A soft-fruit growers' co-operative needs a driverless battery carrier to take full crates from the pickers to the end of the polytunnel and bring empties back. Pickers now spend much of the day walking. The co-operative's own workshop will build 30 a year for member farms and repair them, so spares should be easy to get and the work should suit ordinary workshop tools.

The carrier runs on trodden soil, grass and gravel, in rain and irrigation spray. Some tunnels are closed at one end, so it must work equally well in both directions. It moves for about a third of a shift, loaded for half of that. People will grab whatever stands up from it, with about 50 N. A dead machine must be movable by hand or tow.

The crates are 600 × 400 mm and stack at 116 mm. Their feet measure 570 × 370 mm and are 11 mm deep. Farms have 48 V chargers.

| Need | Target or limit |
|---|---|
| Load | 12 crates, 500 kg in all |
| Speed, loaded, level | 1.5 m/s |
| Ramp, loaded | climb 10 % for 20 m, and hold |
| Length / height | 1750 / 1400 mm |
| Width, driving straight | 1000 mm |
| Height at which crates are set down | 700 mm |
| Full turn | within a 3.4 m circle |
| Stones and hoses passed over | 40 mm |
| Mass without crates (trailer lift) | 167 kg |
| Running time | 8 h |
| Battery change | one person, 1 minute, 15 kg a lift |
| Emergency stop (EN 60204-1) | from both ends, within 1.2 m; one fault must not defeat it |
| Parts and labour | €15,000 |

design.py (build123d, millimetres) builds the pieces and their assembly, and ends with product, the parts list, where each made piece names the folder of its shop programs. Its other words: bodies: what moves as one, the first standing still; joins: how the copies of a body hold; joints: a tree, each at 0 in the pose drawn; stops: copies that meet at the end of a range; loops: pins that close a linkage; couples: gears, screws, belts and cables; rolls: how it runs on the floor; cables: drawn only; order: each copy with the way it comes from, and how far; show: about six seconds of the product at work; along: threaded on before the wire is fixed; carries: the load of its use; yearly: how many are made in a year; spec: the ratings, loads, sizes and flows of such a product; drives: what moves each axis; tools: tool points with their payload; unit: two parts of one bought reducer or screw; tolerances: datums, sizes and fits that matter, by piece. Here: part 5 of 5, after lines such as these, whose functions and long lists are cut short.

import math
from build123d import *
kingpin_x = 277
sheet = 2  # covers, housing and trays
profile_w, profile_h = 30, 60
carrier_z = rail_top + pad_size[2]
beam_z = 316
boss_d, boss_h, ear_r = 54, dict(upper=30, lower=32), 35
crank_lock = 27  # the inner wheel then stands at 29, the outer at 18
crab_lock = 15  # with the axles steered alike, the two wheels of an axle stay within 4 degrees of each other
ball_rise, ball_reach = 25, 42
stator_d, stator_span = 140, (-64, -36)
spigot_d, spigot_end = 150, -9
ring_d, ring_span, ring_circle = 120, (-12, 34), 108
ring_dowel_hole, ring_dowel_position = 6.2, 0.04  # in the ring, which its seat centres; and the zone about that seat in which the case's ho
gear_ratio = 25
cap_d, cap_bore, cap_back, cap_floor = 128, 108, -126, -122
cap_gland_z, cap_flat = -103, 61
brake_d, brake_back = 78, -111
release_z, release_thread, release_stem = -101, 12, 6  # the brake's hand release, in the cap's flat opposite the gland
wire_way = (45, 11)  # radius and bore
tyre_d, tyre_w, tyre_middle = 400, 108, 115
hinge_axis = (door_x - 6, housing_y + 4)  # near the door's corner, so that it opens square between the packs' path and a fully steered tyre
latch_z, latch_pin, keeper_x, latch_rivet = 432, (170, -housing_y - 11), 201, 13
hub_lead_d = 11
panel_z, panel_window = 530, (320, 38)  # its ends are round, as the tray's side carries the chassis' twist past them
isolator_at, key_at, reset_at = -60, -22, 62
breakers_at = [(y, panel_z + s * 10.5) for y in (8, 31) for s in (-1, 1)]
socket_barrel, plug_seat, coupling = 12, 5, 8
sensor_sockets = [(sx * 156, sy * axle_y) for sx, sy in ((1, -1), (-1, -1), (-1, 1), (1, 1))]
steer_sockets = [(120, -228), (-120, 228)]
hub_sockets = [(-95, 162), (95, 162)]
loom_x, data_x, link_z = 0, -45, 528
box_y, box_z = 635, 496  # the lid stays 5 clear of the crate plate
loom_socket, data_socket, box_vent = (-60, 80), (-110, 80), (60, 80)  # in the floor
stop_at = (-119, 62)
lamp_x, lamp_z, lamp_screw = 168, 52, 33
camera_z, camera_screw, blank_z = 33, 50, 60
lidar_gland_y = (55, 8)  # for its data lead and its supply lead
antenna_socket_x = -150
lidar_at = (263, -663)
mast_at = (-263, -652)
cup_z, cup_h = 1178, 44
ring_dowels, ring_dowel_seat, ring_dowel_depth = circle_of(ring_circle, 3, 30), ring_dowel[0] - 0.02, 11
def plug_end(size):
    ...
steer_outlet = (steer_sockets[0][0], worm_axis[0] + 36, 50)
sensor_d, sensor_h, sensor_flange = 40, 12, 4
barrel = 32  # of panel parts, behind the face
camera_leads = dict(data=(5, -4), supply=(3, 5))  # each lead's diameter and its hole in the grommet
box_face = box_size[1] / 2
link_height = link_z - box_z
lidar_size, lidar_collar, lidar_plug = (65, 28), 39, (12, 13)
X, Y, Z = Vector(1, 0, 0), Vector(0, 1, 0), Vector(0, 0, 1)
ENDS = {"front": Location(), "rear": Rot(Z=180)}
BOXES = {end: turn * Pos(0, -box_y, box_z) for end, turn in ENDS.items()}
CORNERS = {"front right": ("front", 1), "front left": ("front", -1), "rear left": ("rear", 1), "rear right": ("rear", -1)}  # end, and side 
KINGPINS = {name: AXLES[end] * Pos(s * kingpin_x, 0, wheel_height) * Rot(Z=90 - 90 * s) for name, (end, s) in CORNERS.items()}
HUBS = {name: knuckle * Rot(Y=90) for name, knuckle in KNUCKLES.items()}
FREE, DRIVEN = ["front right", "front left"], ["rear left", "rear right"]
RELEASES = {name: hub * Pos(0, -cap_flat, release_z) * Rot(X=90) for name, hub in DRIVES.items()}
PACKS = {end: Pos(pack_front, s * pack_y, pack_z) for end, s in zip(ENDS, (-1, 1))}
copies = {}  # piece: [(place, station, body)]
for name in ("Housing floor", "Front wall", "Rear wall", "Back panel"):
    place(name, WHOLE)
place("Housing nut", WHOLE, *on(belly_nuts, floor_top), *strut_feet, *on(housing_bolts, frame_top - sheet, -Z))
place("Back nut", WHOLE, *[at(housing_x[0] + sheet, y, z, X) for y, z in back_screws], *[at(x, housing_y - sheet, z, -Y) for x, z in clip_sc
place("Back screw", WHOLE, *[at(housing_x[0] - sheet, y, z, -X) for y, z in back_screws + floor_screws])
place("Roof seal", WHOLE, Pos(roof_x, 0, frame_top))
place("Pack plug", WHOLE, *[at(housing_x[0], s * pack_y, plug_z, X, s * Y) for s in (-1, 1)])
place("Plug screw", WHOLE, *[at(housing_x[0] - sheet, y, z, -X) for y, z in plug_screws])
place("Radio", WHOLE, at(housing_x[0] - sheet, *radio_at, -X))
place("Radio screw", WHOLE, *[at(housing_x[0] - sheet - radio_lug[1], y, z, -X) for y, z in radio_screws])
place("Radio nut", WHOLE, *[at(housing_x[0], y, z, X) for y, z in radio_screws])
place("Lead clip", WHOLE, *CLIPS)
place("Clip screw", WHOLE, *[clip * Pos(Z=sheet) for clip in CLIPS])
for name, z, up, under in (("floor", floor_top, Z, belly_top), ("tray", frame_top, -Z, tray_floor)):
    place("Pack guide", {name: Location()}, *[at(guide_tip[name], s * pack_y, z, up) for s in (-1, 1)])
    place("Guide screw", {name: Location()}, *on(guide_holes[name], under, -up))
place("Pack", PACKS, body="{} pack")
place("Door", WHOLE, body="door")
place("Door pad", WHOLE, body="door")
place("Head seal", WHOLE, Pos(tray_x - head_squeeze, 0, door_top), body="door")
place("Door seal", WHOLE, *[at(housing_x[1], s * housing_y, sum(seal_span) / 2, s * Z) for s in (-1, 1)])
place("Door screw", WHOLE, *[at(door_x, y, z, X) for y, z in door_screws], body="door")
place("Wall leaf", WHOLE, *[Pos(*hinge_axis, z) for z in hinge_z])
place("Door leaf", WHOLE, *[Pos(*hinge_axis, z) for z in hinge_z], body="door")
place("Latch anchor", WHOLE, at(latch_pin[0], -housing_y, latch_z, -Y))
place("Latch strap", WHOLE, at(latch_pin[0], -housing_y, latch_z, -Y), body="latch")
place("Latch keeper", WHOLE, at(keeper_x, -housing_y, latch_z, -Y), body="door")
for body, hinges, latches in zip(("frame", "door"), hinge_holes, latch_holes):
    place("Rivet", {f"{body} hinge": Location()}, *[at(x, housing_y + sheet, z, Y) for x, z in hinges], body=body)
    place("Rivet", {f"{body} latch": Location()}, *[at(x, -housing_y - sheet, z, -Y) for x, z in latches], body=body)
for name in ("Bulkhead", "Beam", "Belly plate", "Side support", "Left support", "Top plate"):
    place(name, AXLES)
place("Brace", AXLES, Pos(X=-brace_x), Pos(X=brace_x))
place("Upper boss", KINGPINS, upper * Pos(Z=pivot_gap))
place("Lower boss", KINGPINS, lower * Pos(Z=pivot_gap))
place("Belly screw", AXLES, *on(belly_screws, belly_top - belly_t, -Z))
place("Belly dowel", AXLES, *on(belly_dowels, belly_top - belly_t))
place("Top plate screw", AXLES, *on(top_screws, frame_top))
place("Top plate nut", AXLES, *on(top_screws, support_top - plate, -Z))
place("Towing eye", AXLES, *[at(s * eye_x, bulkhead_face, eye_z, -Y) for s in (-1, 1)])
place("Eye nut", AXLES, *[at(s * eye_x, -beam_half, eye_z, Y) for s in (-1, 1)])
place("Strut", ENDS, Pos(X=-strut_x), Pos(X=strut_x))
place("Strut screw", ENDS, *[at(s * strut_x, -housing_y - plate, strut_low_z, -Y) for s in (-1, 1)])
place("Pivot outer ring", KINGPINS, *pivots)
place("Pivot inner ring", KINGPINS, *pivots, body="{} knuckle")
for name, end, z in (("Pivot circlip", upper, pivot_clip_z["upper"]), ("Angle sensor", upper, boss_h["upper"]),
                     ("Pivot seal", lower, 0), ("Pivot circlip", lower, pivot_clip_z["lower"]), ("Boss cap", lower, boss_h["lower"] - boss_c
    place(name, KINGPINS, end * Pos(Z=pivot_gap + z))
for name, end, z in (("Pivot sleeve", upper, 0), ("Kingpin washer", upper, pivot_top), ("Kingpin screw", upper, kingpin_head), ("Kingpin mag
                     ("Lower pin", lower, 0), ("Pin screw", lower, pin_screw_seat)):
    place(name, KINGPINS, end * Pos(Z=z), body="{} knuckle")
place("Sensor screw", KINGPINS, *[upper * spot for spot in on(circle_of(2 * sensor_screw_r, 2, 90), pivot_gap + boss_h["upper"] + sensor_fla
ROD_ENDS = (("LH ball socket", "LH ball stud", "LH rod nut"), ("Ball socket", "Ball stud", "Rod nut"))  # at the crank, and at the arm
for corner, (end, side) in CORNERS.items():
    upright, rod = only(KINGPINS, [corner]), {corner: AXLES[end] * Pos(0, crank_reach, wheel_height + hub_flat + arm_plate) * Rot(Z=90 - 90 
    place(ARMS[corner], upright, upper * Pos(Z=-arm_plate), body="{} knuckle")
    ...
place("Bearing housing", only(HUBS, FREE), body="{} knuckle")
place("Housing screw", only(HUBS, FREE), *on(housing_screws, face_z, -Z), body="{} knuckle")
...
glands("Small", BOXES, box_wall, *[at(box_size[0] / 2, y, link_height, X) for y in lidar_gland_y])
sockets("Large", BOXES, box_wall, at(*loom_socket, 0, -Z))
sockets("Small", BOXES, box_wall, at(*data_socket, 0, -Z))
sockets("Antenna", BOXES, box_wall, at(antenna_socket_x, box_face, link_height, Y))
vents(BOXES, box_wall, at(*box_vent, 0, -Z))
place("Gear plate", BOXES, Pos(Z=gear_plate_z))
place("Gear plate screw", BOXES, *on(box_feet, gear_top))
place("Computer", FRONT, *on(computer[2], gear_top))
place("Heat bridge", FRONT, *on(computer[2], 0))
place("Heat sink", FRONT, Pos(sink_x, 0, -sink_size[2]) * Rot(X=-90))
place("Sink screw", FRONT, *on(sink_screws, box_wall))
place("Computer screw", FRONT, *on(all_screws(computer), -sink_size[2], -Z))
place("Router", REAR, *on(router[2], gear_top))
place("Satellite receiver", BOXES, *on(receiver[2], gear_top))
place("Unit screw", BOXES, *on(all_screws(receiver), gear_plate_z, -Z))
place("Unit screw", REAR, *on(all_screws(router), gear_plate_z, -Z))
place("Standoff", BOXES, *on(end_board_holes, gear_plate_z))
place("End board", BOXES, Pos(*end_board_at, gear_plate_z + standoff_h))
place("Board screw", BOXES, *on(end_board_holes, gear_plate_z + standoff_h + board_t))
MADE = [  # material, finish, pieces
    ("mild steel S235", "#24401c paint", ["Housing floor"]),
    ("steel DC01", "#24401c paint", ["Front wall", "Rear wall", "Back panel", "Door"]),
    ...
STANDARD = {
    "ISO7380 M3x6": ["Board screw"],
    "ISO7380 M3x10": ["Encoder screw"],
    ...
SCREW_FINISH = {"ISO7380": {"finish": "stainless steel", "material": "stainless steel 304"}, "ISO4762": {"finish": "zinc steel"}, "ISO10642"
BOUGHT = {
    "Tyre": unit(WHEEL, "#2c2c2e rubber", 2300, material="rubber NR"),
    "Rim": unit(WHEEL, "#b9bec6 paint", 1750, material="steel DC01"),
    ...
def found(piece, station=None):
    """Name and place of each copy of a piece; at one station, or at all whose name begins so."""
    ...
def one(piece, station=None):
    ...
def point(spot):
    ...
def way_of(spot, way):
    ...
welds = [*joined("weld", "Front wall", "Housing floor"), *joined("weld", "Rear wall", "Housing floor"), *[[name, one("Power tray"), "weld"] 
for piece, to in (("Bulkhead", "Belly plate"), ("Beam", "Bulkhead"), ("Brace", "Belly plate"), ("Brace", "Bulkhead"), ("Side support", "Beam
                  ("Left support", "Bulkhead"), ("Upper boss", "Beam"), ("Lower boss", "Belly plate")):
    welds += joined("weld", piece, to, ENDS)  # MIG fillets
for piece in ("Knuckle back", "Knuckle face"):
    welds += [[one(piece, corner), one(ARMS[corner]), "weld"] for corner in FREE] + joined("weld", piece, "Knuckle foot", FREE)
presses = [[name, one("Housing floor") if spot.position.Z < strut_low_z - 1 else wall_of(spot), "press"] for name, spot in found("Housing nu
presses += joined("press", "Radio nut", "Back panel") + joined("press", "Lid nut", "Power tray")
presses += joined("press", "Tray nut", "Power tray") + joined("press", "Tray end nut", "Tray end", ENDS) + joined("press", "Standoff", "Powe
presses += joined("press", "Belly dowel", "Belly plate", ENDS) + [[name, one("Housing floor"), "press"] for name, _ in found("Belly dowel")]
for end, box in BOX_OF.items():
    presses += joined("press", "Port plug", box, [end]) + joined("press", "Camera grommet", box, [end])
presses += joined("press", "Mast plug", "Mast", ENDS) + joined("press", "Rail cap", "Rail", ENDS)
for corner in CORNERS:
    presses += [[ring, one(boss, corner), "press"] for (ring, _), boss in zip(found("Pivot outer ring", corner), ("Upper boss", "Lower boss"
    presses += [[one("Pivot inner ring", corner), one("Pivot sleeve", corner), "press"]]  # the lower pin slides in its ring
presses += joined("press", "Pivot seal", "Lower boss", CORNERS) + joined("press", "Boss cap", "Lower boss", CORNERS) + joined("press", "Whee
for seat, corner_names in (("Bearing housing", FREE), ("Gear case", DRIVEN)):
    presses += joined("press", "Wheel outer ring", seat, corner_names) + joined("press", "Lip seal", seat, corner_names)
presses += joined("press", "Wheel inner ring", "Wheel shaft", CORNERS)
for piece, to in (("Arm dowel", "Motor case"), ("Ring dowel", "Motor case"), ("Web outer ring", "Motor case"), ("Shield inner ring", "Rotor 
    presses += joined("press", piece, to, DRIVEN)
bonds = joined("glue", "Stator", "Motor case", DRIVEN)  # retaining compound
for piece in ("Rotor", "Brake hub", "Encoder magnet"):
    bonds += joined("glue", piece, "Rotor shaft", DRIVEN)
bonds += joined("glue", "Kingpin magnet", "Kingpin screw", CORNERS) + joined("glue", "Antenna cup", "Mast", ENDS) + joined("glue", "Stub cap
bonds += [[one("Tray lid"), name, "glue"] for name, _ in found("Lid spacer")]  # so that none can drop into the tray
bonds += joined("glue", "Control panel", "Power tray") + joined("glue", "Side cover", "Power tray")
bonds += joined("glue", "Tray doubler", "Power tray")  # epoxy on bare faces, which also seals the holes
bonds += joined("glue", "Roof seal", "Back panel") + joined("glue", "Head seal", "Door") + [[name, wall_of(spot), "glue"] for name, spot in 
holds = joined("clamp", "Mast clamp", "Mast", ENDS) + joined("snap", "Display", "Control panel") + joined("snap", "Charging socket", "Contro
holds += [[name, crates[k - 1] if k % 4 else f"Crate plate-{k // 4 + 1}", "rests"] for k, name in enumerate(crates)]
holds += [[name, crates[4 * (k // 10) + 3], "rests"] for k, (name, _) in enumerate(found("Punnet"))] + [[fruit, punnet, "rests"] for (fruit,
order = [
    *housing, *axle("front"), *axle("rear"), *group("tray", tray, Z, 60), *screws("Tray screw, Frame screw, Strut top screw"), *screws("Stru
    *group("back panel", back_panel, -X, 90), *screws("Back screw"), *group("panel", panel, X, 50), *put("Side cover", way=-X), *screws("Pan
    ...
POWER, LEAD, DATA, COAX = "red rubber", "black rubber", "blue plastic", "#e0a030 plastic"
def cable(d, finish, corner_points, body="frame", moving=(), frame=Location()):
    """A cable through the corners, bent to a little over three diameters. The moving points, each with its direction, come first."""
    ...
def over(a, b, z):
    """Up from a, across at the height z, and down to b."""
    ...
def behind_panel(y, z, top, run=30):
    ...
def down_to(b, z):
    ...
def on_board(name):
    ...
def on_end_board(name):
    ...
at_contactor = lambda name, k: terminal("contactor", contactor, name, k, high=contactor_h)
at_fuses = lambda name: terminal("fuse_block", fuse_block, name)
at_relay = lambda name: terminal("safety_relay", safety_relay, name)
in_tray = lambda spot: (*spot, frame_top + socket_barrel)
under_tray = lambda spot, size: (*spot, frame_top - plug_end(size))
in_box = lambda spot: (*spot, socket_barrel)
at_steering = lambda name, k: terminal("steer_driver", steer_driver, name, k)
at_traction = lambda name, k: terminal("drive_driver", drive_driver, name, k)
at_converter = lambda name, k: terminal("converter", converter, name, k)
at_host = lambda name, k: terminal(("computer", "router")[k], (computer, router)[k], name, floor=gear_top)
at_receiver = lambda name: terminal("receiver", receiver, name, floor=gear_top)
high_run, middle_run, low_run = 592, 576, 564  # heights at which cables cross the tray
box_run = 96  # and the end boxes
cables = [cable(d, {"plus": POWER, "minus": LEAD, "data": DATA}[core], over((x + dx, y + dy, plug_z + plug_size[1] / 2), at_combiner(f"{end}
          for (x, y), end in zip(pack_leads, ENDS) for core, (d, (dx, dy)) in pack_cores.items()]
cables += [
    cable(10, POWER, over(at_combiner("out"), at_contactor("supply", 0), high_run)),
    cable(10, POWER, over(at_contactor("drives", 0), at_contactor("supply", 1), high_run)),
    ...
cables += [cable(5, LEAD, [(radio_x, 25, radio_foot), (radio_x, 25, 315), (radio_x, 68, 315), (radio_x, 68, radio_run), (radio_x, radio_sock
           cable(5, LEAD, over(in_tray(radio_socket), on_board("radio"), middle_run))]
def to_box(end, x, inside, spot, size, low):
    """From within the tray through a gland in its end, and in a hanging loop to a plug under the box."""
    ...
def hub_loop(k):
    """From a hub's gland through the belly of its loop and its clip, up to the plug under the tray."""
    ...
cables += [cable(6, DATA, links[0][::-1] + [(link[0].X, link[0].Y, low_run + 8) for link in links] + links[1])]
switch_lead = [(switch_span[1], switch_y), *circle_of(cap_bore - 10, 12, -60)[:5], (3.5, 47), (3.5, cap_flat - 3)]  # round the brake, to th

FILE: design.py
for k, end in enumerate(ENDS):
    box, outlet = BOXES[end], (GEARS[end] * Pos(*steer_outlet)).position
    loom, hub = to_box(end, loom_x, 48, loom_socket, "Large", 400), HUBS[DRIVEN[k]]
    hub_lead = [[f"{DRIVEN[k]} knuckle", point(hub * Pos(0, y, cap_gland_z)), way_of(hub, Y)] for y in (cap_bore / 2, cap_flat + 30)]
    lidar_y, lidar_z = lidar_at[1] + box_y + lidar_size[0] / 2 + lidar_plug[0], slot_z[0] + profile_w / 2 + lidar_plug[1] - box_z
    (data_y, supply_y), thick_x, thin_x = lidar_gland_y, lidar_at[0] - 2, lidar_at[0] + 4
    into_box = lambda y: [(166, y, link_height), (166, y, box_run)]
    mast_foot, antenna_y = (mast_at[0], mast_at[1] + box_y), box_face + plug_end("Antenna")
    cables += [
        cable(8, POWER, over(at_fuses(f"traction_{k + 1}"), at_traction("supply", k), high_run)),
        cable(5, POWER, behind_panel(breakers_at[k][0] - 3, breakers_at[k][1], high_run, 24) + down_to(at_fuses("steering"), high_run)),
        cable(5, POWER, behind_panel(breakers_at[k][0] + 3, breakers_at[k][1], high_run, 24) + down_to(at_steering("supply", k), high_run)),
        cable(4, POWER, behind_panel(breakers_at[2 + k][0] - 3, breakers_at[2 + k][1], middle_run, 16) + behind_panel(isolator_at, panel_z - 6, middle_run, 16)[::-1]),
        cable(5, POWER, behind_panel(breakers_at[2 + k][0] + 3, breakers_at[2 + k][1], middle_run + 8) + down_to(at_converter("supply", k), middle_run + 8)),
        cable(5, POWER, over(at_converter("out", k), on_board(("24 V", "12 V")[k]), low_run)),
        cable(4, LEAD, over(on_board(f"contactor {k + 1}"), at_contactor("coil", k), middle_run)),
        cable(3, LEAD, over(at_contactor("mirror", k), at_relay(f"mirror_{k + 1}"), middle_run)),
        cable(3, DATA, over(in_tray((hub_sockets[k][0] - 6, hub_sockets[k][1] - 4)), at_relay(f"speed_{k + 1}"), middle_run + 8)),
        cable(3, LEAD, over(on_board(f"quick stop {k + 1}"), at_traction("stop", k), middle_run + 8)),
        cable(5, LEAD, over(on_board(f"brake {k + 1}"), in_tray((hub_sockets[k][0], hub_sockets[k][1] - 6)), middle_run + 8)),
        cable(8, LEAD, [outlet] + down_to(under_tray(steer_sockets[k], "Large"), outlet.Z)),
        cable(8, LEAD, over(in_tray(steer_sockets[k]), at_steering("motor", k), middle_run)),
        {"d": hub_lead_d, "finish": LEAD, "through": hub_lead + hub_loop(k)},
        cable(hub_lead_d, LEAD, over(in_tray((hub_sockets[k][0], hub_sockets[k][1] + 3)), at_traction("motor", k), high_run)),
        *[cable(3.4, POWER, [(x, cap_flat - 3, cap_gland_z), (x, wire_way[0], cap_gland_z), (x, wire_way[0], stator_span[0] - 6)], f"{DRIVEN[k]} knuckle", frame=hub) for x in (-3.4, 0, 3.4)],
        cable(2.5, LEAD, [(2, cap_flat - 3, cap_gland_z - 3), (2, 39, cap_gland_z - 3)], f"{DRIVEN[k]} knuckle", frame=hub),
        cable(2, DATA, [(-2, cap_flat - 3, cap_gland_z - 3), (-2, 48, cap_gland_z - 3), (-2, 41, brake_back - 3), (-2, 28, brake_back - 3)], f"{DRIVEN[k]} knuckle", frame=hub),
        cable(2, LEAD, [(x, y, release_z) for x, y in switch_lead], f"{DRIVEN[k]} knuckle", frame=hub),
        cable(9, LEAD, over(on_board(f"{end} loom"), tuple(loom[0]), high_run) + loom[1:]),
        cable(9, LEAD, over(in_box(loom_socket), on_end_board("loom"), box_run), frame=box),
        cable(6, DATA, over(in_box(data_socket), at_host("link", k), box_run), frame=box),
        cable(4, LEAD, [(stop_at[0], barrel - box_face, stop_at[1]), (stop_at[0], -45, stop_at[1]), (stop_at[0], -45, box_run)] + down_to(on_end_board("stop"), box_run), frame=box),
        *[cable(3, LEAD, [(n * lamp_x, -box_face, lamp_z), (n * lamp_x, -72, lamp_z), (n * lamp_x, -72, box_run)] + down_to(on_end_board(name), box_run), frame=box) for n, name in ((-1, "left lamp"), (1, "right lamp"))],
        cable(5, LEAD, over(on_end_board("computer"), at_host("supply", k), box_run), frame=box),
        cable(4, DATA, over(at_receiver("data"), at_host("receiver", k), box_run), frame=box),
        cable(3, LEAD, over(on_end_board("receiver"), at_receiver("supply"), box_run), frame=box),
        *[cable(d, finish, [(x, -box_face, camera_z), (x, -66, camera_z), (x, -66, box_run)] + down_to(to, box_run), frame=box)
          for (d, x), finish, to in zip(camera_leads.values(), (DATA, LEAD), (at_host("camera", k), on_end_board("camera")))],
        cable(6, LEAD, [(thick_x, lidar_y, lidar_z), (thick_x, 78, lidar_z), (thick_x, 78, 56), (248, data_y, link_height)] + into_box(data_y) + down_to(at_host("lidar", k), box_run), frame=box),
        cable(3, LEAD, [(thin_x, lidar_y, lidar_z), (thin_x, 92, lidar_z), (thin_x, 92, link_height), (thin_x, supply_y, link_height)] + into_box(supply_y) + down_to(on_end_board("lidar"), box_run), frame=box),
        cable(3, COAX, [(*mast_foot, cup_z + cup_h - box_z), (*mast_foot, 24), (mast_at[0] + 25, mast_foot[1] + 35, -18), (antenna_socket_x, antenna_y + 14, -26), (antenna_socket_x, antenna_y + 14, link_height),
                        (antenna_socket_x, antenna_y, link_height)], frame=box),
        cable(3, COAX, [(antenna_socket_x, box_face - socket_barrel, link_height), (antenna_socket_x, 70, link_height), (antenna_socket_x, 70, 64)] + down_to(at_receiver("antenna"), 64), frame=box),
    ]
sensor_z = beam_z + boss_h["upper"] + (sensor_flange + sensor_h) / 2
for spot, (corner, (end, _)) in zip(sensor_sockets, CORNERS.items()):
    start = (math.copysign(kingpin_x - sensor_d / 2, spot[0]), spot[1], sensor_z)
    cables += [cable(4, LEAD, [start] + down_to(under_tray(spot, "Small"), sensor_z)), cable(4, LEAD, over(in_tray(spot), at_steering(corner.split()[1], list(ENDS).index(end)), low_run))]


# ================================================================ Motion
def hinge(name, on, moves, spot, axis=Z, **more):
    return {"name": name, "type": "hinge", "on": on, "moves": moves, "at": list(spot) if isinstance(spot, tuple) else point(spot), "axis": list(axis), **more}


bodies = {"frame": []}
for piece, placed in copies.items():
    for k, (_, _, body) in enumerate(placed, 1):
        bodies.setdefault(body, []).append(f"{piece}-{k}")

joints = [hinge(f"{end} steering", "frame", f"{end} crank", GEARS[end], range=[-crank_lock, crank_lock]) for end in ENDS]
loops = []
for corner, (end, _) in CORNERS.items():
    inner, outer = [found(stud, corner)[0][1] * Pos(Z=ball_rise) for _, stud, _ in ROD_ENDS]
    joints += [hinge(f"{corner} kingpin", "frame", f"{corner} knuckle", KINGPINS[corner]), hinge(f"{corner} rod", f"{end} crank", f"{corner} rod", inner),
               hinge(f"{corner} wheel", f"{corner} knuckle", f"{corner} wheel", HUBS[corner] * Pos(Z=tyre_middle), X)]
    loops += [{"between": [f"{corner} rod", f"{corner} knuckle"], "at": point(outer), "axis": list(Z)}]
joints += [hinge(f"{corner} rotor", f"{corner} knuckle", f"{corner} rotor", HUBS[corner], X) for corner in DRIVEN]
joints += [hinge(f"{corner} release", f"{corner} knuckle", f"{corner} release", spot, way_of(spot, Z), range=[0, 90], holds_by=[one("Release knob", corner), one("Release bush", corner)])
           for corner, spot in RELEASES.items()]
unlatched = {"latch": 80}
joints += [hinge("latch", "frame", "latch", (*latch_pin, latch_z), -Z, range=[0, 80], holds_by=[one("Latch strap"), one("Latch keeper")]),
           hinge("door", "frame", "door", (*hinge_axis, latch_z), range=[0, 95], after=unlatched, holds_by=[one("Door leaf"), one("Wall leaf")])]
joints += [{"name": f"{end} pack", "type": "slide", "on": "frame", "moves": f"{end} pack", "at": point(PACKS[end]), "axis": list(X), "range": [0, 360], "comes_out": True, "after": {**unlatched, "door": 95}} for end in ENDS]

motor_watts, motor_rated, motor_peak, gearing = 850, 4, 11, 0.95 * gear_ratio
wheel_speed = round(math.degrees(motor_watts / motor_rated) / gear_ratio)  # 1.7 m/s; the drivers are set below it
drives = [{"joint": f"{corner} wheel", "by": [one("Stator", corner), one("Rotor", corner)], "rated": round(motor_rated * gearing), "peak": round(motor_peak * gearing), "speed": wheel_speed, "brake": True} for corner in DRIVEN]
# The controller steers only with the brakes lifted and the hubs rolling round their kingpins.
drives += [{"joint": f"{end} steering", "by": [one("Steering motor", end), one("Steering output", end)], "rated": 120, "peak": 220, "speed": 45} for end in ENDS]
payload = 500

product = {
    "name": "Harvest carrier robot",
    "yearly": 30,
    "pieces": {
        **{name: {"folder": name.lower().replace(" ", "_"), "material": material, "finish": finish} for material, finish, names in MADE for name in names},
        **{name: {"bought": size, **SCREW_FINISH.get(size.split()[0], {})} for size, names in STANDARD.items() for name in names},
        **BOUGHT,
    },
    "bodies": bodies,
    "joins": welds + presses + bonds + holds,
    "joints": joints,
    "loops": loops,
    "couples": [{"follows": f"{corner} rotor", "drive": f"{corner} wheel", "ratio": gear_ratio, "between": [one("Gear sun", corner), one("Gear carrier", corner)], "unit": True} for corner in DRIVEN],
    "stops": [{"joint": f"{end} pack", "at": 0, "between": [one("Pack", end), f"Pack plug-{k}"]} for k, end in enumerate(ENDS, 1)],
    "drives": drives,
    "rolls": {"along": [0, -1, 0], "wheels": [[f"{corner} wheel", one("Tyre", corner)] for corner in CORNERS]},
    "tools": [{"on": "Crate plate-2", "at": [0, 0, carrier_z + sheet], "payload_kg": payload}],
    "carries": [{"on": [name for name, _ in found("Crate plate")], "newtons": round(9.81 * payload)}],
    "tolerances": {
        "Motor case": {"general": "ISO 2768-mK", "datums": [[ring_d / 3, 0, ring_span[0]], [ring_d / 2, 0, (ring_span[0] + spigot_end) / 2]],  # the gear ring's seat: its floor and its wall
                       "features": [{"at": point(Pos(x, y, ring_span[0] - ring_dowel_depth / 2)), "size": "H7", "position": ring_dowel_position} for x, y in ring_dowels]},
        "together": [["Belly plate", "Housing floor"]],  # their dowel holes are drilled and reamed through both at assembly
    },
    "cables": cables,
    "order": order,
    "show": [
        {"move": {"roll": 600}, "seconds": 1},
        {"move": {"front steering": crank_lock, "rear steering": -crank_lock, "roll": 850}, "seconds": 0.8},
        {"move": {"front steering": -crank_lock, "rear steering": crank_lock, "roll": 1100}, "seconds": 1.4},
        {"move": {"front steering": -crab_lock, "rear steering": -crab_lock, "roll": 1300}, "seconds": 1.4},
        {"move": {"front steering": 0, "rear steering": 0, "roll": 1400}, "seconds": 0.7},
        {"move": {"roll": 0}, "seconds": 1.3},
    ],
    "spec": {"grams": 167000, "volts": 48, "run_hours": 8},
}
